**Background**
Makers of small steel frames and vehicle parts weld long runs of short seams, and skilled welders are hard to find. They need a six-axis arc welding robot arm that stands on the floor of a welding cell, carries its own wire feeder and torch, and keeps the hoses off the work. A controller cabinet stands beside the cell and is not part of this job. We expect to build 1,000 arms a year. We are a machine builder with a foundry, and we cut our own gears. We have no gear grinder, and only one machine table reaches both ends of a long arm part.

**Goals**
- Payload 5 kg at the tool flange; reach 1.44 m from the swing axis to the wrist centre.
- 120°/s on the three main axes and 280°/s on the three wrist axes.
- Swing of at least ±150°; at the wrist, roll ±130°, bend ±100° and flange turn ±270°.
- No more than 0.5 mm of play at the wire tip.
- All-day running, so torque for holding the arm counts as continuous.
- All axes hold when power fails, and each can be freed by hand without the controller's command.
- Positions are kept through a three-week shutdown.

**Constraints**
- Foot and sockets within 700 x 500 mm, plugs excluded.
- Three M16 floor anchors: two 380 mm apart, with locating sleeves 35 mm across, and one midway between them, 385 mm ahead.
- At most 320 kg with welding equipment, for the customers' lifting gear.
- Tool flange to ISO 9409-1-40-4-M6.
- The bought feeder weighs 6.5 kg, has six M6 threads in its base, and must be insulated from the arm. The torch lead may be 1.3 m long at most from its plug to the torch, for steady wire feed.
- Four supply lines, each 17 mm thick, come from the floor behind the robot.
- Indoor use among spatter and grinding dust.

The designer's answer:

**What the arm has to hold up**

The hard case is the arm at full stretch, held there all day. I estimate that the shoulder then carries 430 N m, with feeder, torch and payload aboard. The brief counts this as continuous, so a motor's peak torque does not help.

For the reach I put the shoulder 150 mm ahead of the swing axis and make the lower arm 600 mm long. The wrist centre lies 720 mm ahead of the elbow and 120 mm above it. With the lower arm 70° forward, that gives 150 + 600 x sin 70° + √(720² + 120²) = 1,444 mm.

**Where the elbow motor goes**

A motor at the elbow is the simple layout. It weighs 7 kg and would add 7 x 9.81 x 0.564 = 39 N m at the shoulder, before its wheels, shafts and gear case are counted. I put it at the shoulder instead, opposite the motor of the lower arm. It turns a 195 mm crank, and a parallel rod moves the upper arm.

The rod has its price. It limits how the two arms may be combined, and its force rises as they fold or open fully. A brake stop of 875 N m puts 875 / 0.195 = 4.5 kN in the rod when it is square to the crank, but 13 kN when only 20° remain between them. Crank and rod are therefore ductile iron, and the rod's bearings are to be inspected after a crash. Their static rating is only about 9 kN, so larger ones must go in before release.

The wrist motors sit behind the elbow for the same reason. Two of them at the wrist would add 2 x 1.64 x 9.81 x 0.72 = 23 N m at the elbow, and they would be in the way beside the seam.

**One gear train, three times**

The main motors give 4 N m at up to 3,000 rpm. One spur stage of 109 to 1 would need a wheel of 1,300 teeth, so there are two: 12 to 128 teeth at module 1.25, then 12 to 123 at module 2. A bought cycloidal reducer would be shorter and have less play. I drew spur gears because we cut gears ourselves and one set serves all three axes; whether they stay depends on the play, below. The price is that every mesh must be set by hand and the flanks ground outside.

The output is 4 x 109 x 0.9 = 390 N m rated, with the peak limited to 800. That is less than the shoulder's 430, so two spring units pull between the frame and the elbow. At 70° each pulls 525 N on a lever of 167 mm, together 175 N m. The motor is left with 255. A larger motor would also do, but it would draw more current all day just to hold still.

At the peak the last mesh carries 800 / 0.123 = 6.5 kN on a face 28 mm wide. The main pinions are case-hardened 16MnCr5 and the wheels induction-hardened 42CrMo4.

Play decides the rest of the train. Each pinion bearing sits in an eccentric cup whose stem comes out through the wall. With the case shut, both cups are turned until the main mesh has 0.01 mm of backlash at its tightest place. Run-out opens this to 0.028 at the loosest, which is 0.028 x 1,444 / 123 = 0.33 mm at full reach. The motor then slides in its register to set the first mesh.

The side trains slope 47° down to the rear. This brings their motors back by 222.5 x cos 47° = 152 mm, almost exactly in line with the swing axis as seen from the side.

**Wrist**

Each 0.64 N m wrist motor drives a toothed belt, 3 to 1 on roll and bend and 2.36 to 1 on turn. The roll axis adds a spur pair of 9 to 1. For bend and turn, two concentric shafts run through the arm tube to bevel and spur gears in the wrist, at 31 and 29 to 1 overall. That gives 16 N m rated on roll and bend; turn is rated at 8. The idlers run on eccentric pins, which are turned from outside once the wrist is shut and share the backlash between two meshes.

**Castings and stops**

At 1,000 a year, sand casting suits the large pieces. Base, frame, gear pan and gear covers are cast iron: they stay low, and they hold the gear centres. Lower arm, elbow housing, tube, motor carrier and wrist halves are A356 aluminium, because their weight loads the shoulder. The lower arm is a cored box with 8 mm walls. Its hub and head are bored from both sides on our one long table, so it has holes to bolt it down there.

Lip seals do not run on the castings. Base and arm tube carry hardened, ground steel tracks.

Polyurethane buffers stop the lower arm at 71.5° each way, the crank at 66.5° down, and the arms as they fold or open. A soft pin in the base stops the swing. It bends in a crash and is replaced, which spares the castings.

**Cables and hoses**

The robot's cables make one loose turn of about a metre in the base, rise through a 62 mm bore in the swing axis and follow the parallel rod to the wrist motors. Welding hoses are too stiff for that path. They hang from a spring balancer on a post that turns with the frame.

The feeder rides above the elbow on an 8 mm acetal plate with insulating bushes, which leaves a torch lead of 1.1 m. On the floor it would need a lead longer than the whole arm.

**Putting it together and keeping it running**

The main wheel's rim lies between the pinion's inner bearing and the first wheel. The two gears therefore go into the case together, already in mesh. Base, pan and frame come first, then the lower arm between the uprights, the side trains and the motors. The upper arm is built on a bench and hung on two stubs. The rod is already on the crank, so its upper pin comes next, then the springs, feeder, harness, torch and post.

In service, the gear pan is drained through a plug. The side gear cases have two plugs each but none at their lowest point, so their old oil has to be sucked out. The elbow bearings have grease nipples. The measurement board comes out with its battery on a side hatch.

**Check against the brief**

The model that follows does not yet have the strain wave gears that I ask for under play, the larger rod bearings or the release pack. All three hold up its release.

- Reach: met, 1,444 mm against 1,440.
- Payload: met for holding, within limits. The 5 kg must lie within 8 / (5 x 9.81) = 0.16 m of the flange axis. The turn torque also loads the bend drive, so the distances from flange axis and bend axis may add up to 16 / (5 x 9.81) = 0.33 m at most. The torch stands 210 mm off, but its 0.9 kg asks only 1.9 N m.
- Continuous torque at the shoulder: met on the estimate, 255 of 390 N m. At the elbow: met, as it would take 390 / (9.81 x 0.73) = 54 kg at the wrist centre to reach the rating, and wrist, torch and payload weigh far less.
- Speed: met by the ratios. With each axis alone, the main motors turn at 2,190 rpm and the fastest wrist motor at 1,440, of 3,000. When bend and turn run at full speed together, the turn motor must follow both, and roll adds a little. With a 3 to 1 belt that would ask 2 x 1,730 + 3 x 280 / 6 = 3,600 rpm. The turn belt therefore has 33 to 14 teeth, or 2.36 to 1, which asks 3,600 x 2.36 / 3 = 2,830 rpm and still gives the 8 N m. Acceleration is to be tested.
- Ranges: the joints meet them, with ±170° swing, ±150° roll, ±115° bend and ±300° turn, where ±150°, ±130°, ±100° and ±270° are asked. How much of this the torch lead and supply hoses allow is to be tested.
- Play of 0.5 mm at the wire tip: missed at the loosest place. The tip is about 580 mm from the bend axis, so two wrist meshes at 0.028 give 2 x 0.028 x 580 / 37 = 0.9 mm, and the main axes add theirs. Where the torch's weight keeps the teeth on one flank, less will show. Bought strain wave gears, which have no backlash, must sit right on the wrist and main axes in place of the spur gears, so we have to ask the buyer whether he wants to pay for them. At 50 to 1 they ask 280 / 6 x 50 = 2,330 rpm of the wrist motors, so the belts and bevel gears there must go to 1 to 1; whether they fit in the wrist and round the cable tube is to be checked.
- Power failure: holding is met. Every motor has a spring-applied brake; at the shoulder it holds 8 x 109.3 = 875 N m against 255, and at the wrist at least 1.3 x 27 = 35 against 16. Six buttons free the axes one by one. On the cabinet's 24 V they would be dead in a power cut, and anyone caught by the arm could not be freed. Each arm therefore comes with a release pack, which hangs on its charger beside the cell: a 24 V battery of 1 Ah, with a plug that takes the place of the cabinet's in the base. A main brake draws 0.5 A, so the pack lasts 1 / 0.5 = 2 hours. The buttons are fed by this pack alone. It is not among the model's parts yet; freeing by hand is met only once it is added.
- Three-week shutdown: to be tested. I expect about 1,000 hours from the battery, against 504.
- Foot: met, 628 x 442 mm over the sockets, within 700 x 500. The anchors, sleeves and tool flange are as given.
- Mass: budgeted at 250 kg. My piece-by-piece estimate is nearer 280 with wiring, so the limit of 320 should hold; to be weighed.
- Torch lead: met, 1.1 m from plug to torch, of 1.3 allowed.
- Supply lines: met at their nominal size. Four of 17 mm fill a circle of 41, and clamp and strap have a bore of 42; lines over 42 / 2.414 = 17.4 mm would not go in. Unless the supplier keeps them under that, both need a larger bore.
- Feeder insulation, and life among spatter and dust: to be tested.

Two weak spots remain. No buffer takes a long free fall, so the arm must be propped before a brake is released. The plug of the release pack also shorts the windings of the shoulder and elbow motors, so that the arm sinks slowly; its speed is to be worked out from the winding data and tested, and the buffers sized for it. At a stop the windings stay open, or they would brake on top of the 875 N m. The slack of the supply hoses drags over the floor as the robot swings. It runs in a wear-resistant sleeve from the strap to the floor, or grinding dust might bare the welding cable. How long the sleeve lasts is to be tested; if it wears through, the slack must be hung clear of the floor.

design.py (build123d, millimetres) builds the pieces and their assembly, and ends with product, the parts list, where each made piece names the folder of its shop programs. Its other words: bodies: what moves as one, the first standing still; joins: how the copies of a body hold; joints: a tree, each at 0 in the pose drawn; loops: pins that close a linkage; couples: gears, screws, belts and cables; springs: their two ends; order: each copy with the way it comes from, and how far; show: about six seconds of the product at work; stands: false if it is held, hung or bolted down; mounted: what a wall, door or bench holds; yearly: how many are made in a year; spec: the ratings, loads, sizes and flows of such a product; turn: leaves its place by turning; drives: what moves each axis; tools: tool points with their payload; harnesses: wires and cables with their ends, holds and runs, cut to length; tolerances: datums, sizes and fits that matter, by piece. Part 1 of 6:

FILE: design.py
"""Six-axis arc welding robot with a parallel rod: 5 kg, 1.44 m, with wire feeder, torch and hose post."""
import math
from collections import namedtuple
from functools import cache

from build123d import *


# ---------------------------------------------------------------- axes and pose
SHOULDER_X, SHOULDER_Z = -150, 475
LOWER_ARM, CRANK, TUBE_Z, UPPER_ARM, FLANGE_OUT = 600, 195, 120, 720, 85
SWUNG, LEAN, BENT = -90, 9, 73  # axis 1 from the base's front, axis 2 back from upright, axis 5 down from straight

# ---------------------------------------------------------------- shop practice
STOCK, DRAFT, LEAD, PRESS, TIGHT, PLAY = 3, math.tan(math.radians(1.5)), 0.5, 0.03, 0.015, 0.04
SET_SHIM, FRICTION_SHIM = 0.5, 0.2  # a setting shim is picked from 0.1 to 1 to give its bearings their preload
# Spur teeth are hobbed with stock (in modules, on each flank), hardened, and ground to this grade of ISO 1328 on their finished seats. Each mesh is set
# to its backlash at its tightest place; the run-out of two such gears, 0.025 together, opens it to 0.028 at the loosest
BACKLASH, FLANK_STOCK, GEAR_GRADE = 0.01, 0.08, 4
GASKET, GASKET_FITTED, NEEDLE_SEAT = 3, 2, 0.012  # closed-cell foam, squeezed by a third; a drawn cup's N6 seat is this much under size
PITCH = {3: 0.5, 4: 0.7, 5: 0.8, 6: 1, 8: 1.25, 10: 1.5, 12: 1.75, 16: 2, 20: 2.5, 36: 1.5}
CLEAR = {3: 3.4, 4: 4.5, 5: 5.5, 6: 6.6, 8: 9, 10: 11, 16: 18}
CAP_HEAD = {3: (5.5, 2.5), 4: (7, 3), 5: (8.5, 4), 6: (10, 5), 8: (13, 6), 10: (16, 8), 12: (18, 10), 16: (24, 14)}  # ISO 4762: head, key
X, Y, Z = Vector(1, 0, 0), Vector(0, 1, 0), Vector(0, 0, 1)

# Holes: mouths, the way out of the metal, and a kind: drill, spot (a twist drill's dimple), tap, ream, seat (bored, flat floor), room (milled, flat floor).
# sink: a counterbore (diameter, height above the mouth); cored: the hole that is there before.
Holes = namedtuple("Holes", "name mouths out kind d depth through sink cored", defaults=(False, None, 0))
# Flat: all metal inside an outline, from a plane up to a height. cutter: 0 for an open face; island: a round boss that stays.
Flat = namedtuple("Flat", "name plane circles height cutter island", defaults=(0, 0))
# Turned: steps of (diameter, where it ends) from a start along z; a third size makes the step a cone to that diameter.
Turned = namedtuple("Turned", "start outside inside edge", defaults=((), LEAD))
Gear = namedtuple("Gear", "module teeth shift start end")


def polar(r, angle, x=0, y=0):
    return x + r * math.cos(math.radians(angle)), y + r * math.sin(math.radians(angle))


def ring_of(r, count, start=0, x=0, y=0):
    return [polar(r, start + 360 * k / count, x, y) for k in range(count)]


def paired(*spots):
    """Each spot and its mirror image across the x axis."""
    return [(x, way * y) for x, y in spots for way in ((1, -1) if y else (1,))]


def corners(x, y, x0=0, y0=0):
    return [(x0 + a * x, y0 + b * y) for a in (1, -1) for b in (1, -1)]


def on(plane, height, spots=((0, 0),), way=1):
    """Mouths at a height above a plane, and their way out."""
    return [plane.from_local_coords((x, y, height)) for x, y in spots], plane.z_dir * way


def under(plane, height):
    """The plane at that height, seen from below; x stays."""
    return Plane(plane.offset(height).origin, plane.x_dir, -plane.z_dir)


def oblong(x0, x1, y0, y1, r):
    return [(x0 + r, y0 + r, r), (x1 - r, y0 + r, r), (x1 - r, y1 - r, r), (x0 + r, y1 - r, r)]


def rounded(*points):
    """The corner circles of an anticlockwise polygon of (x, y, radius); a hollow corner's radius is negative."""
    circles = []
    for before, (x, y, r), after in zip(points[-1:] + points[:-1], points, points[1:] + points[:1]):
        a, b = (Vector(p[0] - x, p[1] - y).normalized() for p in (before, after))
        centre = Vector(x, y) + (a + b) * (r / abs(a.cross(b).Z))
        circles.append((centre.X, centre.Y, math.copysign(r, b.cross(a).Z)))
    return circles


def swung(circles, angle):
    """The circles, turned about the origin."""
    return [(*tuple(Vector(x, y).rotate(Axis.Z, angle))[:2], r) for x, y, r in circles]


def drafted(half, edge=0):
    """Levels of a body that is parted in its middle."""
    return [(-half, half * DRAFT, edge), (0, 0), (half, half * DRAFT, edge)]


def centres(a, b):
    return a.module * (a.teeth + b.teeth) / 2


def sync_mark(at, out):
    """One of two dots that stand in line when an axis is at zero, where its turn counter is set"""
    return [Holes("sync mark", [Vector(at)], out, "spot", 3, 1.5)]


def hexagon(plane, flats, height):
    """Six flats about z, with a corner on x, tight in their hub."""
    near = (flats + PRESS) / 2
    return [Flat("hexagon", Plane(plane.origin, X.rotate(Axis.Z, 30 + 60 * k), plane.z_dir), [(near + 6.25, y, 6.25) for y in (-11, 11)], height, 12) for k in range(6)]


TOP, NEAR, FAR = Plane.XY, Plane.XZ, Plane((0, 0, 0), X, Y)

# ---------------------------------------------------------------- main gear train, the same on axes 1 to 3
# Heights run outward along the axis; x runs from the axis to the motor.
MAIN_GEAR, MAIN_PINION = Gear(2, 123, -0.4, 96, 124), Gear(2, 12, 0.4, 94, 126)
FIRST_GEAR, MOTOR_PINION = Gear(1.25, 128, -0.4, 127, 139), Gear(1.25, 12, 0.4, 126, 141)
PINION_X = centres(MAIN_GEAR, MAIN_PINION)
MOTOR_X = PINION_X + centres(FIRST_GEAR, MOTOR_PINION)
# Each bearing of a pinion shaft sits in an eccentric cup, whose stem comes out through the wall. With the case shut, the two cups are turned alike by
# their flats until the main mesh has its backlash, and a nut (35 N m, 15 kN) clamps each to its wall. The motor is then slid up to the first wheel
# in its wide register. What is left is 0.13 to 0.37 mm at full reach
ECCENTRIC_D, ECCENTRIC_LENGTH, ECCENTRICITY, MOTOR_SLIDE = 47, 11.5, 0.25, 0.5
ECCENTRIC_FLOOR, ECCENTRIC_WALL, STEM_D, STEM_END, STEM_FLATS = 3.5, 6, 12, 20, (9, 4)
STEM_RING, STEM_RING_SEAT = (14, 1.5), (17, 1.1)  # an O-ring under each cup
PINION_BOSS, PINION_CAP = 186, (40, 7)
ECCENTRIC_AT = [(PINION_X, -ECCENTRICITY)]
TRAIN_FALL, SWING_LEVEL = 47, 72
TRAIN_WAY = X.rotate(Axis.Y, TRAIN_FALL)
SWING_TRAIN = TOP.offset(SWING_LEVEL)
SIDE_TRAINS = [Plane((SHOULDER_X, 0, SHOULDER_Z), TRAIN_WAY, way) for way in (-Y, Y)]
CASE_R, CASE_RIM, CASE_HUB, CASE_FACE, MOTOR_FACE, CAP_FACE = 146, 18.5, 58, 122, 160, 190
CASE = [(0, 0, CASE_R), (205, 0, 95)]
INNER_TAPER, OUTER_TAPER, PINION_TAPER = (90, 125, 23), (80, 110, 20), (17, 40, 13.25)  # 32918, 32916, 30203
TAPER_LEAN = 11
CAGE_ROOM = 102  # the bore of the main shim and of the bearing cap's spigot: they bear on the cup alone, and leave the cage free
MAIN_SEAL, THIRD_BEARING = (90, 110, 12), (90, 115, 13)
INNER_SEAT, OUTER_SEAT, WHEEL_WEB, HUB_END = 71, 185, 108, 147
PINION_SEATS = MAIN_PINION.start - PINION_TAPER[2], HUB_END + PINION_TAPER[2]
CUP_BACKS = PINION_SEATS[0] - ECCENTRIC_FLOOR, PINION_SEATS[1] + SET_SHIM + ECCENTRIC_FLOOR
NUT_FACES = CUP_BACKS[0] - ECCENTRIC_WALL, CUP_BACKS[1] + ECCENTRIC_WALL
GREASE_SEAL = (37, ECCENTRIC_D, 4)  # the upper pinion bearing of axis 1 stands above the oil: it is packed with grease for life, over a seal on the first wheel's hub
WHEEL_SCREWS, SHAFT_SCREWS, CAP_SCREWS = ring_of(56, 12), ring_of(25, 6), ring_of(81, 3, 60)
COVER_SCREWS = paired((-136.5, 0), polar(136.5, 131), polar(136.5, 82), (95, 116.5), (200, 89.5), (290.5, 0))
COVER_DOWELS, OIL_PLUGS = [polar(136.5, 156), (148, -103)], paired((-32, 100))
MOTOR_D, MOTOR_LENGTH, MOTOR_SPIGOT, MOTOR_FLANGE, MOTOR_SCREWS = 110, 190, 80, 10, ring_of(65, 4, 45)
MOTOR_PILOT, MOTOR_RING, MOTOR_REGISTER = 4, (76, 2), 5.5  # the O-ring under the spigot is squeezed by a quarter
MOTOR_BOX, MOTOR_BOX_START, MOTOR_LID = [(0, 0, 57), (78, 0, 52)], 148, 178
MOTOR_LID_SCREWS, MOTOR_SOCKETS = paired((-24, 42), (46, 45), (121, 0)), paired((98, 18))
MOTOR_BOX_SCREWS, MOTOR_BOX_SEAT, MOTOR_NECK = ring_of(47, 3, 60), MOTOR_BOX_START + 5, 60
ECCENTRIC = Turned(-STEM_END, [(STEM_D, -ECCENTRIC_FLOOR), (ECCENTRIC_D - 0.02, ECCENTRIC_LENGTH)], [(0, 0), (38, ECCENTRIC_LENGTH)])
ECCENTRIC_CUTS = [Holes("bearing seat", *on(TOP, ECCENTRIC_LENGTH, [(0, ECCENTRICITY)]), "seat", PINION_TAPER[1] - TIGHT, ECCENTRIC_LENGTH, False, None, 38),
                  *[Flat("spanner flat", under(TOP, STEM_FLATS[1] - STEM_END), [(side * (STEM_FLATS[0] / 2 + 4.25), y, 4.25) for y in (-8, 8)], STEM_FLATS[1] + 0.5, 8) for side in (1, -1)],
                  Holes("mark of the throw", *on(TOP, -STEM_END, [(0, 3)], -1), "drill", 2, 0.5)]
COVER_SEAT, WHEEL_SEAT, PLUG_SEAT, CAP_LUG, CAP_TOP = 140, 115, 153, 195.5, 198
MAIN_WHEEL = Turned(MAIN_GEAR.start, [(248.4, MAIN_GEAR.end)], [(218, WHEEL_WEB), (90, WHEEL_SEAT), (128, MAIN_GEAR.end)])
MAIN_WHEEL_CUTS = [Holes("screw holes", *on(TOP, WHEEL_SEAT, WHEEL_SCREWS), "drill", CLEAR[8], 7, True)]
FIRST_WHEEL = Turned(MAIN_PINION.end, [(34, FIRST_GEAR.start), (161.5, FIRST_GEAR.end), (GREASE_SEAL[0], HUB_END - 1), (28, HUB_END)], [(20, HUB_END)], 0.3)
SHRINK_FIT = 0.04  # the first wheel goes on warm, and grips with 170 N m at least against 85 at a brake stop; its key only backs that up
PINION_SHAFT = Turned(82, [(17 + TIGHT, MAIN_PINION.start), (29.6, MAIN_PINION.end), (20 + SHRINK_FIT, HUB_END), (17 + TIGHT, 159)])
MAIN_KEY, MAIN_KEY_AT, MAIN_KEY_FLOOR, MAIN_KEY_ROOF = (6, 20), 136.5, 6.5, 12.8  # DIN 6885 A


def keyseat(key, at, floor):
    width, length = key
    return Flat("keyseat", Plane((floor, 0, at), Z, X), [((width - length) / 2, 0, width / 2), ((length - width) / 2, 0, width / 2)], width + 0.5, width - 1)


PINION_SHAFT_CUTS = [keyseat(MAIN_KEY, MAIN_KEY_AT, MAIN_KEY_FLOOR)]
HUB_HALF, CRANK_FACES, REGISTER, SHAFT_FLOOR, SHAFT_CAP = 55, (14, 36), 3, 24, (68, 8)


def main_shaft(floor):
    """Six M10 at 30 kN on a friction shim (0.6) hold 2,700 N m; the brake gives 875."""
    start = floor + FRICTION_SHIM
    steps = [(90 - 2 * PLAY, floor + REGISTER), (INNER_TAPER[0] + PRESS, 94), (102, 96), (130, WHEEL_WEB), (90 - 0.02, OUTER_SEAT - OUTER_TAPER[2]), (OUTER_TAPER[0] + PRESS, OUTER_SEAT - 1)]
    cuts = [Holes("wheel threads", *on(TOP, WHEEL_WEB, WHEEL_SCREWS), "tap", 8, 12, True),
            Holes("screw holes", *on(TOP, start, SHAFT_SCREWS, -1), "drill", CLEAR[10], SHAFT_FLOOR, True)]
    return Turned(start, steps, [(0, start + SHAFT_FLOOR), (SHAFT_CAP[0], OUTER_SEAT - 1)], 1), cuts


SHOULDER_SHAFT, SHOULDER_SHAFT_CUTS = main_shaft(HUB_HALF - REGISTER)
CRANK_SHAFT, CRANK_SHAFT_CUTS = main_shaft(CRANK_FACES[1] - REGISTER)


def motor_seat(plane, wall, above_oil):
    screws = [(MOTOR_X + x, y) for x, y in MOTOR_SCREWS]
    return [Flat("motor pad", plane.offset(MOTOR_FACE), oblong(MOTOR_X - 56, MOTOR_X + 62, -62, 62, 10), STOCK + 1, 20),
            Holes("motor register", *on(plane, MOTOR_FACE, [(MOTOR_X, 0)]), "seat", MOTOR_SPIGOT + 2 * MOTOR_SLIDE, MOTOR_REGISTER),
            Holes("pinion hole", *on(plane, MOTOR_FACE - MOTOR_REGISTER, [(MOTOR_X, 0)]), "drill", 24, wall - MOTOR_REGISTER, True),
            Holes("motor threads", *on(plane, MOTOR_FACE, screws), "tap", 8, wall if above_oil else 12, above_oil)]


def eccentric_seat(plane, mouth, outer):
    """Bored from the gear room: the seat of a cup, its O-ring's recess and its stem's hole."""
    back, way = CUP_BACKS[outer], -1 if outer else 1
    return [Holes("eccentric cup seat", *on(plane, mouth, ECCENTRIC_AT, way), "seat", ECCENTRIC_D, abs(mouth - back)),
            Holes("stem hole", *on(plane, back - way * STEM_RING_SEAT[1], ECCENTRIC_AT, way), "drill", STEM_D + 0.5, ECCENTRIC_WALL, True, STEM_RING_SEAT)]


GEAR_COVER_CUTS = [
    Flat("joint face", under(TOP, CASE_FACE), [(x, y, r + 2) for x, y, r in CASE], STOCK + 1),
    Holes("main bearing seat", *on(TOP, 143, way=-1), "seat", OUTER_TAPER[1], 48, False, None, 102),
    *eccentric_seat(TOP, 143, True),
    Holes("dowel holes", *on(TOP, CASE_FACE, COVER_DOWELS, -1), "ream", 8, 26, True),  # through, to be reamed with the frame
    Flat("cap face", TOP.offset(CAP_FACE), [(0, 0, 93)], STOCK + 1),
    Holes("cap threads", *on(TOP, CAP_FACE, CAP_SCREWS), "tap", 6, 14),
    Holes("pinion cap seat", *on(TOP, PINION_BOSS, ECCENTRIC_AT), "seat", PINION_CAP[0], PINION_BOSS - NUT_FACES[1], False, None, 32),
    *motor_seat(TOP, 17, False),
    *[Holes("screw holes", *on(TOP, COVER_SEAT, spots), "drill", CLEAR[8], COVER_SEAT - CASE_FACE, True, (d, 12)) for d, spots in ((22, COVER_SCREWS[:-1]), (18, COVER_SCREWS[-1:]))],
    Holes("oil plug threads", *on(TOP, PLUG_SEAT, OIL_PLUGS), "tap", 16, 11, True, (26, 4))]
BEARING_CAP_CUTS = [
    Flat("top", TOP.offset(CAP_TOP), [(0, 0, 20)], STOCK + 1),
    Flat("spigot face", under(TOP, OUTER_SEAT + SET_SHIM), [(0, 0, 60)], STOCK + 1),
    Flat("flange and spigot", under(TOP, CAP_FACE), [(0, 0, 93)], 6, 20, OUTER_TAPER[1] - 3 * PLAY),
    Holes("screw holes", *on(TOP, CAP_FACE, CAP_SCREWS, -1), "drill", CLEAR[6], CAP_LUG - CAP_FACE, True)]

# ---------------------------------------------------------------- base; its rear is +y
FOOT_X, FOOT_Y, FRONT_FOOT, FOOT_TOP, PLINTH_TOP, COLUMN_TOP = 190, 190, -195, 34, 130, 153
ANCHORS = [(FOOT_X, FOOT_Y), (-FOOT_X, FOOT_Y), (0, FRONT_FOOT)]
SWING_BEARING, SWING_SEAL, TUBE_SEAL, SWING_SCREWS = (90, 210, 25), (140, 170, 12), (70, 90, 10), ring_of(93.5, 12, 15)
BASE_CLAMPING = [(way * x, y) for x, y in ((148, 196), (42, -186)) for way in (1, -1)]
SWING_SINK, WHEEL_SHIM = 8.6, 2
COLUMN_D, ANCHOR_SLEEVE = 130, (35, 12)  # the two rear anchors take the foundation's locating sleeves
SWING_TRACK = Turned(PLINTH_TOP + 1, [(SWING_SEAL[0], COLUMN_TOP - 4), (SWING_SEAL[0], COLUMN_TOP - 0.5, SWING_SEAL[0] - 2.5)], [(COLUMN_D + 2 * PLAY, COLUMN_TOP - 0.5)])
PANEL_LEAN, PANEL_OUTLINE, PANEL_SHEET = 36, oblong(-98, 98, -64, 64, 5), 4
PANEL = Plane((0, 357, 110), -X, Y.rotate(Axis.X, PANEL_LEAN))
PANEL_SCREWS, PANEL_WINDOW = corners(90, 56), oblong(-83, 83, -48, 48, 10)
# The measurement board and its battery come out with a hatch in the side of the connector housing
HIP_LEAN, HATCH_SHEET = 3, 3
HATCH = Plane((111, 265, 100), Y, X.rotate(Axis.Y, -HIP_LEAN))
HATCH_OUTLINE = rounded((-67, -60, 6), (100, -60, 6), (100, -8, 6), (50, 60, 6), (-67, 60, 6))
HATCH_WINDOW, HATCH_SCREWS = rounded((-55, -48, 5), (88, -48, 5), (88, -12, 5), (44, 48, 5), (-55, 48, 5)), [corner[:2] for corner in HATCH_OUTLINE]
FLOOR_PLATE, FLOOR_DISC, FLOOR_SEAT, FLOOR_SHEET = (-107, 107, 60, 393), 147, 9, 3  # the disc carries the harness's loop
FLOOR_LUGS = [polar(139, angle) for angle in (-45, -135)]
FLOOR_SCREWS = corners(99, 75, 0, 295) + FLOOR_LUGS
DRAIN_X, DRAIN_Z, DRAIN_SEAT, PAN_BOSSES = 31, 174, 147, (-124, -108, -92)
STOP_PIN_AT, STOP_PIN_TOP, STOP_LUG = polar(156, -SWUNG), 141.5, [(-136, 0, 13), (-149, 0, 10)]  # the pin stands outside the way of the lower stem nut
STOP_PIN, STOP_PIN_SEAT = (16, 50), 118  # soft, and free above its seat: it bears the drive's peak, and in a crash it bends and is replaced
STOP_PIN_FOOT = STOP_PIN_TOP - STOP_PIN[1]
STOP_BOSS_FOOT = STOP_PIN_FOOT - 9
# The supply's earth ends on a bare pad of the casting, and the connector plate and the hatch each have a lead from there. Every lug has a screw of its
# own and a toothed washer, on a spot that is masked in coating
EARTH_PAD, EARTH_FACE, BASE_EARTHS, PANEL_EARTH, HATCH_EARTH = (-44, 44, 362, 381), 30, [(x, 372) for x in (0, -30, 30)], (41, -4), (73, -38)
TOOTHED_WASHER, EARTH_LUG = (5.3, 10, 0.6), 0.8
BASE_CUTS = [
    Flat("sole", under(TOP, 0), rounded((-44, 224, 9), (-176, 74, 9), (-226, -225, 9), (-122, -402, 9), (122, -402, 9), (226, -225, 9), (176, 74, 9), (44, 224, 9)), STOCK + 1),
    Flat("seat of the bottom plate", under(TOP, FLOOR_SEAT), oblong(-108, 108, -394, -59, 10), FLOOR_SEAT, 20),
    Holes("lugs of the bottom plate", *on(TOP, 0, FLOOR_LUGS, -1), "drill", 30, FLOOR_SEAT),
    Holes("bottom plate threads", *on(TOP, FLOOR_SEAT, FLOOR_SCREWS, -1), "tap", 5, 11),
    Holes("sleeve seats", *on(TOP, 0, ANCHORS[:2], -1), "seat", *ANCHOR_SLEEVE),
    Flat("earth pad", under(TOP, EARTH_FACE), oblong(EARTH_PAD[0] - 9, EARTH_PAD[1] + 9, -EARTH_PAD[3], 4 - EARTH_PAD[2], 8.5), STOCK + 1, 16),
    Holes("earth threads", *on(TOP, EARTH_FACE, BASE_EARTHS, -1), "tap", 5, 11),
    Flat("column top", TOP.offset(COLUMN_TOP), [(0, 0, 72)], STOCK + 1),
    Flat("seat of the seal track", TOP.offset(PLINTH_TOP + 1), [(0, 0, 86)], COLUMN_TOP - PLINTH_TOP, 20, COLUMN_D),
    Holes("cable tube seat", *on(TOP, COLUMN_TOP), "seat", 80, 14, False, None, 64),
    Holes("bearing threads", *on(TOP, COLUMN_TOP, WHEEL_SCREWS), "tap", 8, 19),
    Holes("anchor holes", *on(TOP, FOOT_TOP - 2, ANCHORS), "drill", CLEAR[16], FOOT_TOP - 2, True, (36, 4)),
    Holes("stop pin hole", *on(TOP, STOP_PIN_SEAT, [STOP_PIN_AT]), "ream", STOP_PIN[0], STOP_PIN_SEAT - STOP_PIN_FOOT, False, (28, PLINTH_TOP - STOP_PIN_SEAT)),
    Holes("clamping holes", *on(TOP, FOOT_TOP, BASE_CLAMPING), "drill", 6.5, FOOT_TOP, True),
    Holes("connector plate threads", *on(PANEL, 0, PANEL_SCREWS), "tap", 5, 11),
    Holes("hatch threads", *on(HATCH, 0, HATCH_SCREWS), "tap", 5, 11),
    *sync_mark((0, -152, 118), -Y)]
CABLE_TUBE = Turned(COLUMN_TOP - 13, [(80 + PRESS * 2, COLUMN_TOP), (90 - 0.02, 194), (70, 228)], [(62, 228)], 1)

# ---------------------------------------------------------------- gear pan and frame
PAN = [(0, 0, CASE_R), (MOTOR_X, 0, 92)]
PAN_BOTTOM, PAN_FLOOR, PAN_SHELF, DECK, DECK_SEAT = 133, 163, 188, 214, 225
DECK_SCREWS, DECK_DOWELS = paired(polar(136.5, 164), (108, 113.5), (190, 93), (292, 44)), [(-136.5, 0), (240, -80.5)]
OUTRIGGER_SCREWS, OUTRIGGER_SEAT = [(135, 90), (165, 83), (222, 74)], 234
CLAMP_HEIGHT, CLAMP_TOP, CLAMP_PITCH, DECK_CLAMP_X = 50, 72, 26, 82
BASE_CLAMP_AT, BASE_CLAMP_TURN = (-52, 122), -35  # it leads the harness into its loop
HARNESS_BORE, HOSE_BORE = (27, CLAMP_HEIGHT), (42, 44)
CLAMP_FOOT, CLAMP_FOOT_SEAT = paired((DECK_CLAMP_X, CLAMP_PITCH)), 227
FILLER_AT, FILLER_SEAT = (152, -74), 226  # the pan is filled to 9 below the deck, so that the first wheel dips
SPRING_Y, SPRING_LOW, EAR_SCREWS = 100, 167, [(-23, 158), (23, 158)]
PAN_CUTS = [
    Flat("underside", under(TOP, PAN_BOTTOM), [(0, 0, 140)], STOCK + 1),
    Flat("joint face", TOP.offset(DECK), [(x, y, r + 18) for x, y, r in PAN], STOCK + 1),
    Holes("bearing register", *on(TOP, PAN_FLOOR), "seat", SWING_BEARING[1] + 2 * PLAY, PAN_FLOOR - COLUMN_TOP, False, None, 140),
    Holes("seal seat", *on(TOP, COLUMN_TOP), "seat", SWING_SEAL[1], 15, False, None, 140),
    *eccentric_seat(SWING_TRAIN, PAN_FLOOR - SWING_LEVEL, False),
    Flat("nut face", under(SWING_TRAIN, NUT_FACES[0]), [(PINION_X, 0, 20), (PINION_X + 18, 0, 36)], 11, 16),
    Holes("bearing threads", *on(TOP, COLUMN_TOP, SWING_SCREWS), "tap", 8, 11.5),
    Holes("deck threads", *on(TOP, DECK, DECK_SCREWS[:2]), "tap", 8, 16),
    Holes("rear deck threads", *on(TOP, DECK, DECK_SCREWS[2:]), "tap", 8, DECK - PAN_SHELF, True),
    Holes("dowel holes", *on(TOP, DECK, DECK_DOWELS), "ream", 8, 12)]
DRAIN = Plane((DRAIN_X, 0, DRAIN_Z), Z, -Y)
PAN_CUTS += [Holes("drain plug thread", *on(DRAIN, DRAIN_SEAT), "tap", 16, 28, True, (34, 4)), *sync_mark((STOP_LUG[1][0] - STOP_LUG[1][2], 0, 143), -X)]
DECK_HALF = CASE_R - 1.5  # flats on the rim for the casting to lie on
FRAME_CLAMPING = [(-92, 245), (-176, 300), (-135, 280)]
FRAME_ROWS = [(222, -152, 96, 141, 116), (262, -192, 50, 124, 88), (335, -243, -20, 119, 62), (420, -281, -110, 114, 36)]  # z, front, rear, half width, corner
UPRIGHT_IN, CASE_BOSS = 80, 92  # the uprights' inner faces, and the bearing bosses in the gear rooms
# The cross wall carries a buffer on each face. The stop dog meets the front one with the lower arm 71.5 degrees forward; the rear one is met by the arm's
# two heels at 71.5 degrees back, and by the crank's nose at 66.5 degrees down. Each lands flat, with under 7 N/mm2 at the drive's peak
SHOULDER_RANGE, CRANK_RANGE, OVERRUN = 70, (-70, 65), 1.5
WALL_FACES, WALL_TOP = (-162, -143), 350
WALL_BUFFER, WALL_BUFFER_SCREWS = (60, 110, 15), paired((-22, 46))
WALL_BUFFERS = [Plane((x, 0, WALL_TOP - WALL_BUFFER[0] / 2), Z, X * way) for x, way in zip(WALL_FACES, (-1, 1))]
FRONT_STOP, REAR_STOP = (seat.offset(WALL_BUFFER[2]).origin.X - SHOULDER_X for seat in WALL_BUFFERS)
FRAME_CUTS = [
    Holes("buffer threads", *on(WALL_BUFFERS[0], 0, WALL_BUFFER_SCREWS), "tap", 6, WALL_FACES[1] - WALL_FACES[0], True),
    Flat("joint face", under(TOP, DECK), [(x, y, r + 3) for x, y, r in PAN], 8),
    Holes("seal seat", *on(TOP, DECK, way=-1), "seat", TUBE_SEAL[1], TUBE_SEAL[2], False, None, 74),
    *eccentric_seat(SWING_TRAIN, DECK - SWING_LEVEL, True),
    Holes("dowel holes", *on(TOP, DECK, DECK_DOWELS, -1), "ream", 8, 16, True),
    *motor_seat(SWING_TRAIN, 18, True),
    Flat("nut face", SWING_TRAIN.offset(NUT_FACES[1]), [(PINION_X, 0, 31)], STOCK + 1, 20),
    Flat("outrigger pad", TOP.offset(OUTRIGGER_SEAT), oblong(118, 240, 56, 108, 10), STOCK + 1, 20),
    Holes("outrigger threads", *on(TOP, OUTRIGGER_SEAT, OUTRIGGER_SCREWS), "tap", 10, OUTRIGGER_SEAT - DECK, True),
    Holes("deck screw holes", *on(TOP, DECK_SEAT, DECK_SCREWS), "drill", CLEAR[8], DECK_SEAT - DECK, True, (15, 11)),
    Holes("filler thread", *on(TOP, FILLER_SEAT, [FILLER_AT]), "tap", 16, FILLER_SEAT - DECK, True, (26, 4)),
    Holes("cable clamp threads", *on(TOP, CLAMP_FOOT_SEAT, CLAMP_FOOT), "tap", 6, CLAMP_FOOT_SEAT - DECK, True, (15, 4))]
for train, side in zip(SIDE_TRAINS, (-1, 1)):
    FRAME_CUTS += [
        Flat("cover face", train.offset(CASE_FACE), [(x, y, r + 2) for x, y, r in CASE], STOCK + 1, 20),
        Holes("main bearing seat", *on(train, CASE_BOSS), "seat", INNER_TAPER[1] - PRESS, CASE_BOSS - INNER_SEAT, False, None, 100),
        Holes("seal seat", *on(train, INNER_SEAT), "seat", MAIN_SEAL[1], INNER_SEAT - CASE_HUB, True, None, 100),
        *eccentric_seat(train, CASE_BOSS, False),
        Holes("cover threads", *on(train, CASE_FACE, COVER_SCREWS), "tap", 8, 16),
        Holes("dowel holes", *on(train, CASE_FACE, COVER_DOWELS), "ream", 8, 12),
        Holes("ear pad", [Vector(x, side * DECK_HALF, z) for x, z in corners(18, 12, SHOULDER_X, SHOULDER_Z + SPRING_LOW - 4)], Y * side, "drill", 50, DECK_HALF - CASE_FACE),
        Holes("spring pin hole", [Vector(SHOULDER_X, side * CASE_FACE, SHOULDER_Z + SPRING_LOW)], Y * side, "ream", 16, 11, True),
        Holes("ear threads", [Vector(SHOULDER_X + x, side * CASE_FACE, SHOULDER_Z + z) for x, z in EAR_SCREWS], Y * side, "tap", 8, 11, True)]
FRAME_CUTS += [Holes("clamping holes", [Vector(x, side * 118, z) for x, z in FRAME_CLAMPING], Y * side, "drill", 6.5, 38, True, (6.5, 22)) for side in (-1, 1)]

# ---------------------------------------------------------------- lower arm, crank and rod
HUB_R, ARM_HALF, ARM_FRONT, ARM_BACK, ARM_WALL, CRANK_SLOT = 120, 42, -76, 36, 8, (-28, 38)
ARM_OUTLINE = [(ARM_FRONT + 30, 60, 30), (ARM_BACK - 30, 60, 30), (0, LOWER_ARM, ARM_BACK), (ARM_FRONT + 40, 478, 40)]
BUFFER_SIZE, BUFFER_SCREWS, BUFFER_SEAT = (60, 52, 15), [(-17, 0), (17, 0)], 5
BUFFER = Plane((-51, 0, 555), Z.rotate(Axis.Y, 18), -X.rotate(Axis.Y, 18))
# A land under the elbow housing lies flat on this buffer when the arms fold; the crank's slot and the rod leave it 2 degrees of stroke
FOLD_STOP, SLOT_TOP = 71, 208
BUFFER_LAND = Plane(Rot(0, FOLD_STOP, 0) * Pos(0, 0, -LOWER_ARM) * BUFFER.offset(BUFFER_SIZE[2]).location)
# When the arms open, the rod's upper eye lands on a like buffer in the lower arm's back. It lies flush, for the rod to pass it when they fold
OPEN_STOP, BACK_RECESS, BACK_WALL = 71.5, 84, 10
BACK_BUFFER = Plane((ARM_BACK - BUFFER_SIZE[2], 0, round(LOWER_ARM - CRANK * math.sin(math.radians(OPEN_STOP)))), Z, X)
DOG_TILT, DOG_SEAT, DOG_BAR, DOG_BACK, DOG_SCREWS, DOG_SCREW_SEAT = 4, HUB_R - 5, (40, 35), 30, [(-3, 0), (18, 0)], 20
DOG = Plane((0, 0, 0), Z.rotate(Axis.Y, DOG_TILT), -X.rotate(Axis.Y, DOG_TILT)).offset(DOG_SEAT)
DOG_MITRE = 90 + DOG_TILT - SHOULDER_RANGE - OVERRUN
DOG_FACE = -FRONT_STOP / math.cos(math.radians(DOG_MITRE)) - DOG_SEAT * math.tan(math.radians(DOG_MITRE))
DOG_CUTS = [Holes("screw holes", *on(TOP, DOG_SCREW_SEAT, DOG_SCREWS), "drill", CLEAR[10], DOG_SCREW_SEAT, True, (17, DOG_BAR[1] - DOG_SCREW_SEAT))]
# Heel and nose are drawn as they lie on the rear buffer, and turned back from there
HEEL = swung([(REAR_STOP + 7, -100, 8), (REAR_STOP + 7, -160, 8), (REAR_STOP + 20, -158, 8), (80, -70, 8)], SHOULDER_RANGE + OVERRUN)
CRANK_NOSE = swung([(REAR_STOP + 10, 180, 10), (REAR_STOP + 10, 125, 10)], -CRANK_RANGE[1] - OVERRUN)
CRANK_WAIST = (115, -5, 32)  # it clears the top edge of the buffer
STUB_PILOT = 12
HUB_CUTS = [
    Flat("hub face", NEAR.offset(HUB_HALF), [(0, 0, 76)], STOCK + 1, 16), Flat("hub face", FAR.offset(HUB_HALF), [(0, 0, 76)], STOCK + 1, 16),
    *[Flat("dog seat", Plane(DOG.origin, DOG.z_dir, Y * side), [(8.25, y, 8.25) for y in (-36, 36)], HUB_HALF, 16) for side in (-1, 1)],
    Holes("shaft register", *on(NEAR, HUB_HALF), "seat", 90, REGISTER),
    Holes("shaft threads", *on(NEAR, HUB_HALF - REGISTER, SHAFT_SCREWS), "tap", 10, 24, True),
    Holes("third bearing seat", *on(FAR, HUB_HALF), "seat", THIRD_BEARING[1] + 0.15, THIRD_BEARING[2], False, None, 104)]  # room to find its line
HEAD_CUTS = [
    Flat("head face", NEAR.offset(ARM_HALF + 1), [(0, LOWER_ARM, 28)], STOCK + 1, 16), Flat("head face", FAR.offset(ARM_HALF + 1), [(0, -LOWER_ARM, 28)], STOCK + 1, 16),
    *[Holes("stub pilot", [Vector(0, side * (ARM_HALF + 1), LOWER_ARM)], Y * side, "seat", 25, STUB_PILOT) for side in (-1, 1)],
    *[Holes("stub thread", [Vector(0, side * (ARM_HALF + 1 - STUB_PILOT), LOWER_ARM)], Y * side, "tap", 16, 30, False, (17, 0)) for side in (-1, 1)]]
BUFFER_CUTS = [Holes("buffer threads", *on(BUFFER, 0, BUFFER_SCREWS), "tap", 6, 13), Holes("dog threads", *on(DOG, 0, DOG_SCREWS), "tap", 10, 23),
               Holes("back buffer threads", *on(BACK_BUFFER, 0, BUFFER_SCREWS), "tap", 6, BACK_WALL, True)]
SYNC_ANGLE, ELBOW_SYNC_X = 45, -30
ARM_MARKS = [*sync_mark(NEAR.from_local_coords((*polar(HUB_R - 1, SYNC_ANGLE), 38)), X.rotate(Axis.Y, -SYNC_ANGLE)), *sync_mark((ELBOW_SYNC_X, ARM_HALF, LOWER_ARM - 45), Y)]
ARM_CLAMPING = [Holes("clamping holes", *on(NEAR, way * half, spots, way), "drill", 6.5, half, True) for way in (1, -1)
                for half, spots in ((ARM_HALF, [(-25, 296), (-25, 316)]), (HUB_HALF - 2, paired((-86, 48))))]
LOWER_ARM_CUTS = HUB_CUTS + HEAD_CUTS + BUFFER_CUTS + ARM_MARKS + ARM_CLAMPING
ROD_BEARING, ROD_HALF, ROD_EYE, ROD_WIDTH = (17, 40, 17.5), 12, 26, 40  # 3203-2RS
ROD_RING, ROD_WEB = ROD_BEARING[2] / 2, 14
ROD_TIES = range(90, 481, 130)  # holes for clamping screws; all but the top one then take cable ties
CRANK_CUTS = [
    Flat("inner face", under(TOP, CRANK_FACES[0]), [(0, 0, 56), (CRANK - 20, 0, 56)], STOCK + 1),
    Flat("outer face", TOP.offset(CRANK_FACES[1]), [(0, 0, 56), (CRANK - 20, 0, 56)], STOCK + 1),
    Holes("shaft register", *on(TOP, CRANK_FACES[1]), "seat", 90, REGISTER),
    Holes("shaft threads", *on(TOP, CRANK_FACES[1] - REGISTER, SHAFT_SCREWS), "tap", 10, 19, True),
    Holes("pin hole", *on(TOP, CRANK_FACES[1], [(CRANK, 0)]), "ream", 22, 22, True)]
ROD_CUTS = [
    *[Flat("eye face", plane, [(x, 0, ROD_EYE + 2)], STOCK + 1, 10) for plane in (under(TOP, -ROD_HALF), TOP.offset(ROD_HALF)) for x in (0, LOWER_ARM)],
    *[Holes("bearing seat", *on(TOP, way * ROD_HALF, [(x, 0)], way), "seat", ROD_BEARING[1] - TIGHT, ROD_HALF + ROD_RING, False, None, 30)
      for x, way in ((0, 1), (LOWER_ARM, -1))],  # the two shoulders face opposite ways
    Holes("tie holes", *on(TOP, ROD_WEB / 2, [(x, 0) for x in ROD_TIES]), "drill", 6.5, ROD_WEB, True)]
CRANK_PIN = Turned(-26.5, [(12, 0.5 - ROD_RING), (17, CRANK_FACES[0] + 0.5), (22 + PRESS, CRANK_FACES[1]), (28, CRANK_FACES[1] + 4)])
CRANK_SPACER = Turned(ROD_RING, [(23, ROD_RING + 2), (30, CRANK_FACES[0])], [(17.2, CRANK_FACES[0])], 0.3)  # the nut clamps ring, spacer and crank against the pin's head

# ---------------------------------------------------------------- elbow housing; x runs back from the elbow
CHEEK_IN, CHEEK_OUT, HOUSING_FRONT, HOUSING_BACK, BARREL_R = 46, 74, -160, 40, 66
ELBOW_TAPER, ELBOW_SEAL, ELBOW_SEAT = (25, 47, 15), (32, 47, 7), 53  # 32005
ELBOW_BOSS_R, ELBOW_BOSS = 33, CHEEK_OUT + 4
# Grease goes in behind the outer seal and through the rollers; the old grease lifts the lip of the inner seal, which faces the dirt
INNER_SEAL, NIPPLE_Y, NIPPLE_Z = (25, 35, 4), 66, -50
NIPPLES = [Vector(0, side * NIPPLE_Y, NIPPLE_Z) for side in (-1, 1)]
ALONG = Plane((0, 0, TUBE_Z), Y, X)  # the tube's axis: x across, y up, heights run backward
ROLL_GEAR, ROLL_PINION = Gear(1.25, 108, -0.4, 20, 34), Gear(1.25, 12, 0.4, 19, 35)
ROLL_UP = centres(ROLL_GEAR, ROLL_PINION)
ROLL_CASE, ROLL_ROOM = [(0, 0, 82), (0, ROLL_UP, 32)], [(0, 0, 70.5), (0, ROLL_UP, 16)]
CARRIER_SCREWS = [(way * x, y) for x, y in (polar(76.5, -58), polar(76.5, 8), (42, 67.5)) for way in (1, -1)]
# The carrier swings on one dowel. Opposite, an eccentric pin stands in a slot, and its flats are reached behind the flange: it moves the roll pinion
# 0.17 each way, to set the mesh. The six screws, in wide holes, then clamp the carrier
CARRIER_DOWEL, SETTING_R, SETTING_ANGLE, SETTING_THROW, SETTING_STUD, CARRIER_HOLE = [polar(76.5, -28)], 76.5, 150, 0.4, 5, 7
SETTING_AT = [polar(SETTING_R, SETTING_ANGLE)]
SETTING_PIN = Turned(HOUSING_BACK - 8.8, [(6 - 0.01, HOUSING_BACK + 21)], (), 0.3)
SETTING_SHOULDER = HOUSING_BACK - 0.2
SETTING_PIN_CUTS = [Flat("spanner flat", TOP.offset(HOUSING_BACK + 16), [(x, side * 4.25, 2.25) for x in (-5, 5)], 5.5, 4) for side in (1, -1)]
ROLL_STOP_R, ROLL_STOP_OUT = 53, 5
TUBE_BEARING, TUBE_SEATS = (80, 100, 10), (-146, 0)  # 61816
SADDLE_Y, SADDLE_SCREWS = 84, [(-133, 124), (-30, 124)]
SLEEVE_FLANGE = 3
CHEEK_END, CHEEK_CLAMPING = 230, [(-45, 42), (50, -26), (155, -20)]  # flats for the casting to stand on, and holes to bolt it down
HOUSING_CUTS = [
    Flat("carrier face", ALONG.offset(HOUSING_BACK), [(x, y, r + 3) for x, y, r in ROLL_CASE], 8, 20),
    Flat("gear room", ALONG.offset(12), ROLL_ROOM, HOUSING_BACK - 12, 20),
    Holes("rear bearing seat", *on(ALONG, 12), "seat", TUBE_BEARING[1] - PRESS, 12 - TUBE_SEATS[1], False, None, 92),
    Holes("carrier threads", *on(ALONG, HOUSING_BACK, CARRIER_SCREWS), "tap", 6, 14),
    Holes("dowel holes", *on(ALONG, HOUSING_BACK, CARRIER_DOWEL + SETTING_AT), "ream", 6, 9),
    Flat("front face", under(ALONG, HOUSING_FRONT), [(0, 0, 76)], 7),
    Holes("seal seat", *on(ALONG, HOUSING_FRONT, way=-1), "seat", MAIN_SEAL[1], MAIN_SEAL[2], False, None, 92),
    Holes("front bearing seat", *on(ALONG, HOUSING_FRONT + MAIN_SEAL[2], way=-1), "seat", TUBE_BEARING[1] - PRESS, 12, False, None, 92),
    Holes("rod pin bore", *on(FAR, CHEEK_OUT, [(CRANK, 0)]), "ream", 24, CHEEK_OUT - CHEEK_IN, True),
    Holes("rod sleeve bore", *on(NEAR, CHEEK_OUT - SLEEVE_FLANGE, [(CRANK, 0)]), "ream", 24, CHEEK_OUT - CHEEK_IN - SLEEVE_FLANGE, True, (31, SLEEVE_FLANGE))]
for side in (-1, 1):
    HOUSING_CUTS += [
        Holes("elbow bearing seat", [Y * side * ELBOW_BOSS], Y * side, "seat", ELBOW_TAPER[1] - PRESS, ELBOW_BOSS - ELBOW_SEAT),
        Holes("cage room", [Y * side * ELBOW_SEAT], Y * side, "room", 40, 2),
        Holes("inner seal seat", [Y * side * (ELBOW_SEAT - 2)], Y * side, "seat", INNER_SEAL[1], ELBOW_SEAT - 2 - CHEEK_IN, True),
        Holes("saddle threads", [Vector(x, side * SADDLE_Y, z) for x, z in SADDLE_SCREWS], Y * side, "tap", 8, 19, False, (30, 4))]
HOUSING_CUTS += [Holes("clamping holes", *on(ALONG, HOUSING_BACK, CARRIER_SCREWS[4:] + SETTING_AT), "drill", 5, 52, True),
                 *[Holes("clamping holes", [Vector(x, side * CHEEK_OUT, z) for x, z in CHEEK_CLAMPING], Y * side, "drill", 6.5, CHEEK_OUT - CHEEK_IN, True) for side in (-1, 1)]]
GREASE_CUTS = [Holes("nipple threads", NIPPLES, -Z, "tap", 6, 8, False, (11, 3)), Holes("grease ways", NIPPLES, -Z, "drill", 4, -NIPPLE_Z - ELBOW_TAPER[1] / 2, True)]
HOUSING_MARKS = [*sync_mark((ELBOW_SYNC_X, CHEEK_OUT, -28), Y), *sync_mark((HOUSING_FRONT + 16, 0, TUBE_Z + BARREL_R + 4), Z)]
EYE_WIDTH, EYE_D, EYE_STUD = 16, 32, 54  # rod end M12
EYE_IN, EYE_OUT = SPRING_Y - EYE_WIDTH / 2, SPRING_Y + EYE_WIDTH / 2
# The cone slides over the stub's pilot and is pressed onto its seat before the stub is screwed in
ELBOW_STUB = Turned(8, [(16, 27), (13, ARM_HALF + 1 - STUB_PILOT), (25 - 0.01, ELBOW_SEAT), (25 + TIGHT, ELBOW_SEAT + ELBOW_TAPER[2] + SET_SHIM), (32, EYE_IN - 4), (18, EYE_IN)], [(0, EYE_IN - 22), (12, EYE_IN)])
ELBOW_STUB_CUTS = [Flat("spanner flat", Plane((side * 13.5, 0, EYE_IN - 8), Z, X * side), oblong(-6, 6, -20, 20, 5), 3, 10) for side in (1, -1)]
ROD_PIN = Turned(-34, [(12, 2.5 - ROD_RING), (17, ROD_RING), (24 - PLAY, CHEEK_OUT)])
ROD_PIN_CUTS = [Flat("spanner flat", Plane((side * 9.5, 0, 30), Z, X * side), oblong(-6, 6, -16, 16, 5), 3, 10) for side in (1, -1)]
ROD_SLEEVE = Turned(-CHEEK_OUT, [(30, SLEEVE_FLANGE - CHEEK_OUT), (24 + 2 * PRESS, -CHEEK_IN), (23, -ROD_RING)], [(0, -38), (12, -ROD_RING)])

# ---------------------------------------------------------------- spring units; z runs down from the elbow
SPRING_PIN = Turned(EYE_IN - 16, [(10, EYE_IN + 0.5), (12, EYE_OUT), (16 + PRESS, CASE_FACE), (20, CASE_FACE + 8)])
SLEEVE_D, SLEEVE_WALL, SLEEVE_ENDS, EYE_NECK = 45, 1.5, (42, 385), 32
SLEEVE_BORE = SLEEVE_D - 2 * SLEEVE_WALL
# Shot-peened chrome-silicon wire, greased and guided by the sleeve. 3.07 N/mm: 120 N upright, 525 N at 70 degrees, a stress range of 480 N/mm2
SPRING_WIRE, SPRING_D, SPRING_COILS, SPRING_FREE = 4.5, 41, 28, 340
SPRING_HEAD = Turned(EYE_NECK, [(34, 38, SLEEVE_D), (SLEEVE_D, SLEEVE_ENDS[0]), (SLEEVE_BORE - 0.3, 56)], [(12, 56)])
SPRING_GLAND = Turned(376, [(SLEEVE_BORE - 0.3, SLEEVE_ENDS[1]), (SLEEVE_D, 391)], [(20, 391)])
SPRING_ROD = Turned(EYE_NECK, [(18, 358), (9.4, 362), (12, 374)], [(12, 58), (0, 374)])  # from the lower eye
SPRING_PISTON = Turned(358, [(SLEEVE_BORE - 0.4, 374)], [(12, 374)])
SPRING_LINE = Z * SPRING_LOW - Z.rotate(Axis.Y, LEAN) * LOWER_ARM
SPRING_FITTED = round(SPRING_GLAND.start + SPRING_PISTON.start - SPRING_LINE.length, 2)

# ---------------------------------------------------------------- wrist drives
CARRIER_FLANGE, PLATE_FRONT, PLATE_BACK, COVER_BACK = 50, 245, 257, 308
BELT_PITCH, BELT_WIDTH, BELT_SPAN, PULLEY_TEETH = 5, 9, 89.7, (14, 42)  # HTD 325-5M-9
TURN_TEETH = (14, 33)  # HTD 300-5M-9; the turn motor also follows bend and roll, and so stays under 3000 rpm
PULLEY_HUB, PULLEY_FLANGE, PULLEY_LENGTH, PULLEY_BORES, DRIVE_FLAT = 8.5, 1, 21, (12, 17, 8, 8, 8, 8), 0.5
WRIST_SHAFTS = [(0, ROLL_UP), (0, 0), (0, 0)]  # axes 4, 5, 6
BELT_ANGLES = [-18, -23, 203]

WRIST_MOTORS = [polar(BELT_SPAN, angle, *shaft) for angle, shaft in zip(BELT_ANGLES, WRIST_SHAFTS)]
SMALL_MOTOR, SMALL_LENGTH, SMALL_FLANGE, SMALL_SPIGOT, SMALL_SCREWS = 68, 126, 8, 40, corners(27, 27)
SMALL_SOCKETS = [(-9, 9), (9, -9)]  # M12, for sealed and angled plugs
BELT_CASE = [(0, -38, 47), (*WRIST_MOTORS[1], 48), (*WRIST_MOTORS[0], 48), (0, ROLL_UP - 2, 48), (*WRIST_MOTORS[2], 48)]
BELT_COVER_SCREWS, BELT_COVER_SEAT = [(0, -75), (122, 6), (79, 89), (-64, 53)], 297
CABLE_WAYS, CABLE_HOLE, GROMMET_BORES = [(19, -54), (-53, 24)], 26, (17, 10)  # axes 4 and 5 with the user signals, and axis 6; the holes pass the plugs
SHAFT_BEARING, ROLL_BEARING, ROLL_NECK_BEARING = (17, 35, 10), (12, 28, 8), (20, 32, 7)  # 6003, 6001, 6804
SHAFT_FLOAT = 1  # the bend shaft's rear bearing slides in its seat, as the aluminium arm grows more than the steel shaft
ROLL_NECK = ROLL_PINION.end + 13  # room for the hob
KEEPER_AT = (-20.5, ROLL_UP)  # a wide washer keeps the roll shaft's rear bearing in
CARRIER_RIB, CARRIER_CLAMPING = 8, [(x, TUBE_Z - 36) for x in (85, 125, 165, 205)]
ACCESS_HOLE = 11  # the carrier screws and their driver pass the motor plate
CARRIER_CUTS = [
    Flat("joint face", under(ALONG, HOUSING_BACK), [(x, -y, r + 3) for x, y, r in ROLL_CASE], 8),
    Holes("pinion bearing seat", *on(ALONG, HOUSING_BACK, WRIST_SHAFTS[:1], -1), "seat", ROLL_NECK_BEARING[1] - TIGHT, ROLL_NECK + ROLL_NECK_BEARING[2] - HOUSING_BACK, False, None, 22),
    Holes("screw holes", *on(ALONG, HOUSING_BACK, CARRIER_SCREWS, -1), "drill", CARRIER_HOLE, 15, True),
    Holes("dowel hole", *on(ALONG, HOUSING_BACK, CARRIER_DOWEL, -1), "ream", 6, 15, True),
    Flat("setting slot", under(ALONG, HOUSING_BACK + 15), [(*polar(SETTING_R + reach, -SETTING_ANGLE), (SETTING_STUD + PLAY) / 2) for reach in (-0.7, 0.7)], 15.5, 4),
    Holes("stop pin hole", *on(ALONG, HOUSING_BACK, [(0, -ROLL_STOP_R)], -1), "ream", 8, 16 - ROLL_STOP_OUT),
    Flat("cover face", ALONG.offset(PLATE_BACK), [(x, y, r + 3) for x, y, r in BELT_CASE], 8),
    Holes("pinion bearing seat", *on(ALONG, PLATE_BACK, WRIST_SHAFTS[:1]), "seat", ROLL_BEARING[1] - TIGHT, ROLL_BEARING[2], False, None, 22),
    Holes("shaft bearing seat", *on(ALONG, PLATE_BACK), "seat", SHAFT_BEARING[1], SHAFT_BEARING[2] + SHAFT_FLOAT, False, None, 28),
    Holes("motor holes", *on(ALONG, PLATE_BACK, WRIST_MOTORS), "room", SMALL_SPIGOT + 4, 19, True),
    *[Flat("tensioning slot", ALONG.offset(PLATE_FRONT - 1), [(*polar(reach, angle, mx + x, my + y), 2.75) for reach in (-2, 1)], 13, 5)
      for (mx, my), angle in zip(WRIST_MOTORS, BELT_ANGLES) for x, y in SMALL_SCREWS],
    Holes("cable holes", *on(ALONG, PLATE_BACK, CABLE_WAYS), "room", CABLE_HOLE, 19, True),
    Holes("access holes", *on(ALONG, PLATE_BACK, CARRIER_SCREWS), "drill", ACCESS_HOLE, 19, True),
    Holes("keeper thread", *on(ALONG, PLATE_BACK, [KEEPER_AT]), "tap", 4, 10.5),
    Holes("cover threads", *on(ALONG, PLATE_BACK, BELT_COVER_SCREWS), "tap", 5, 19, True),
    *[Flat(name, Plane((0, side * 33, TUBE_Z), X, Y * side), oblong(x, x + 22, -135, 135, 10.5), reach, 20)
      for side in (1, -1) for name, x, reach in (("screw face", CARRIER_FLANGE, 52), ("motor face", PLATE_FRONT - 22, 101))],
    Holes("clamping holes", *on(NEAR, CARRIER_RIB / 2, CARRIER_CLAMPING), "drill", 6.5, CARRIER_RIB, True)]
BELT_COVER_CUTS = [Flat("joint face", under(TOP, PLATE_BACK), [(x, -y, r + 2) for x, y, r in BELT_CASE[::-1]], STOCK + 1),
                   Holes("screw holes", *on(TOP, BELT_COVER_SEAT, BELT_COVER_SCREWS), "drill", CLEAR[5], BELT_COVER_SEAT - PLATE_BACK, True, (10, 12)),
                   Holes("grommet holes", *on(TOP, COVER_BACK, CABLE_WAYS), "room", CABLE_HOLE, 4, True)]
WRIST_JOINT, TUBE_D, TUBE_END = 120, 110, 18
TUBE_FRONT = WRIST_JOINT - UPPER_ARM
WRIST_SCREWS, WRIST_DOWELS, ROLL_SCREWS = corners(10, 45), [(40, 0), (-40, 0)], ring_of(33, 6)
ROLL_TRACK = Turned(HOUSING_FRONT - 2, [(MAIN_SEAL[0], TUBE_SEATS[0] - 3.5), (MAIN_SEAL[0], TUBE_SEATS[0], 87)], [(TUBE_BEARING[0] + PLAY, TUBE_SEATS[0])])
ARM_TUBE = Turned(TUBE_FRONT, [(TUBE_D, ROLL_TRACK.start), (TUBE_BEARING[0], TUBE_END)], [(68, TUBE_FRONT + 14), (0, TUBE_END)])
TUBE_MARK = sync_mark((0, TUBE_D / 2, HOUSING_FRONT - 10), Y)
ARM_TUBE_CORE = [(0, TUBE_FRONT - 60), (30, TUBE_FRONT - 60), (30, TUBE_FRONT + 22, 8), (49.5, TUBE_FRONT + 55, 20), (49.5, -200, 20), (26, -160, 20), (26, TUBE_END + 60), (0, TUBE_END + 60)]
ARM_TUBE_CUTS = [Holes("wrist threads", *on(TOP, TUBE_FRONT, WRIST_SCREWS, -1), "tap", 6, 14), Holes("dowel holes", *on(TOP, TUBE_FRONT, WRIST_DOWELS, -1), "ream", 6, 9),
                 Holes("roll wheel threads", *on(TOP, TUBE_END, ROLL_SCREWS), "tap", 6, 14)]
ROLL_WHEEL = Turned(TUBE_BEARING[2] + SET_SHIM, [(87, ROLL_GEAR.start), (136.5, ROLL_GEAR.end)], [(80, TUBE_END), (50, ROLL_GEAR.end)], 0.3)
ROLL_WHEEL_SEAT = 27
ROLL_WHEEL_CUTS = [Holes("screw holes", *on(TOP, ROLL_WHEEL_SEAT, ROLL_SCREWS), "drill", CLEAR[6], ROLL_WHEEL_SEAT - TUBE_END, True, (11, 7)),
                   Holes("stop pin hole", *on(TOP, ROLL_GEAR.end, [(0, ROLL_STOP_R)]), "ream", 8, ROLL_GEAR.end - ROLL_GEAR.start, True)]
PULLEY_END = PLATE_BACK + PULLEY_LENGTH
TURN_PULLEY_END = PULLEY_END + 2 + PULLEY_LENGTH


def shaft_flat(r, start, end):
    return Flat("drive flat", Plane((r - DRIVE_FLAT, 0, 0), Z, X), oblong(start, end, -10, 10, 3), DRIVE_FLAT + 0.1, 6)


ROLL_SHAFT = Turned(ROLL_PINION.start, [(18.5, ROLL_PINION.end), (12.5, ROLL_NECK), (ROLL_NECK_BEARING[0], PLATE_BACK - ROLL_BEARING[2]), (ROLL_BEARING[0], PULLEY_END)], (), 0.3)
ROLL_SHAFT_CUTS = [shaft_flat(6, PLATE_BACK + 0.5, PULLEY_END + 4)]

# ---------------------------------------------------------------- wrist; x runs back from its centre, heights outward from its middle
WRIST_R, WRIST_FLAT, DRUM_R, DRUM_HALF, GEAR_FLOOR = 58, 49, 40, 22, 38
TILT_SEAL, FORK_HALF = (70, 78, 5), DRUM_HALF + 0.5  # a lip seal on each trunnion and a wall behind the drum close the gear rooms
TRUNNION_END = FORK_HALF + TILT_SEAL[2]
WRIST_GEAR, WRIST_IDLER, WRIST_PINION = Gear(1, 74, 0, 28, 37), Gear(1, 31, 0, 28, 37.5), Gear(1, 18, 0, 27.5, 37)
IDLER_X = centres(WRIST_GEAR, WRIST_IDLER)
BEVEL_X = IDLER_X + centres(WRIST_IDLER, WRIST_PINION)
# An idler is picked by its tooth thickness. With the wrist shut, its eccentric pin is turned from outside to share the backlash between its two meshes,
# and a set screw locks it. The shim under a cluster sets its bevel pair, and the mitre pair is lapped at its distance. What is left is 0.4 to 1 mm at the wire's tip
IDLER_THROW, IDLER_JOURNALS, IDLER_CUTTER, IDLER_SLOT = 0.1, (13, 10), 75, 30
BEND_BEVELS, TURN_BEVELS, MITRE_TEETH, BEVEL_FLOOR = (24, 60), (15, 45), 20, 19
CROSS_BEARING, NOSE_BEARING, HUB_BEARING, NOSE_SEAL = (12, 24, 6), (17, 30, 7), (20, 32, 7), (22, 35, 7)  # 6901, 6903, 6804
# HK1210 and HK0609 on h6 tracks: 6.4 and 2.7 kN static, against 2.2 and 1.2 at a brake stop
IDLER_BEARING_BORE = 12  # shaft diameter, inside the needles
IDLER_BEARING_OD = 16  # outside diameter, once pressed in
IDLER_BEARING_L = 10  # width
IDLER_BEARING_NEEDLE = 1.5  # needle diameter
IDLER_BEARING_N = 22  # needles
IDLER_BEARING_WALL = 0.5  # cup wall
CLUSTER_BEARING_BORE = 6  # shaft diameter, inside the needles
CLUSTER_BEARING_OD = 10  # outside diameter, once pressed in
CLUSTER_BEARING_L = 9  # width
CLUSTER_BEARING_NEEDLE = 1.5  # needle diameter
CLUSTER_BEARING_N = 12  # needles
CLUSTER_BEARING_WALL = 0.5  # cup wall
CROSS_HEXAGON, FLANGE_HEXAGON = 12, 14  # across flats; under 80 N/mm2 at the peak of 20 N m
CAP_SEAT, HALF_SCREW, HALF_SEAT, WRIST_SEAT, GREASE_PORT, CLUSTER_START, CLUSTER_PIN = 46, (58, -36), 26, WRIST_JOINT - 19, (58, 19), 8, 88
NOSE_D, NOSE_SEAT, NOSE_SEATS, NOSE_END, MITRE_FRONT = 44, 33, (24, 56), 74, 11.15
HUB_SEAT, WHEEL_BEARING_SEAT = TRUNNION_END - HUB_BEARING[2], WRIST_GEAR.end - CROSS_BEARING[2]
IDLER_END, IDLER_LOCK_SCREW = 46, (4, 10)
IDLER_LOCK = Plane((IDLER_X, -IDLER_THROW, 42), Z, Vector(HALF_SCREW) - Vector(IDLER_X, -IDLER_THROW)).offset(IDLER_JOURNALS[1] / 2)  # it opens into the half screw's recess
SUPPORT_D, SUPPORT_HALF = 68, 3  # a disc between the halves carries the middle of the cluster pin, which so spans 30 under each cluster
FORK_SLOT = rounded((26, 0, 12), (63, 80, 12), (-80, 80, 12), (-80, -80, 12), (63, -80, 12))
HALF_SCREWS = [(y, x) for x, y in WRIST_SCREWS if x > 0]
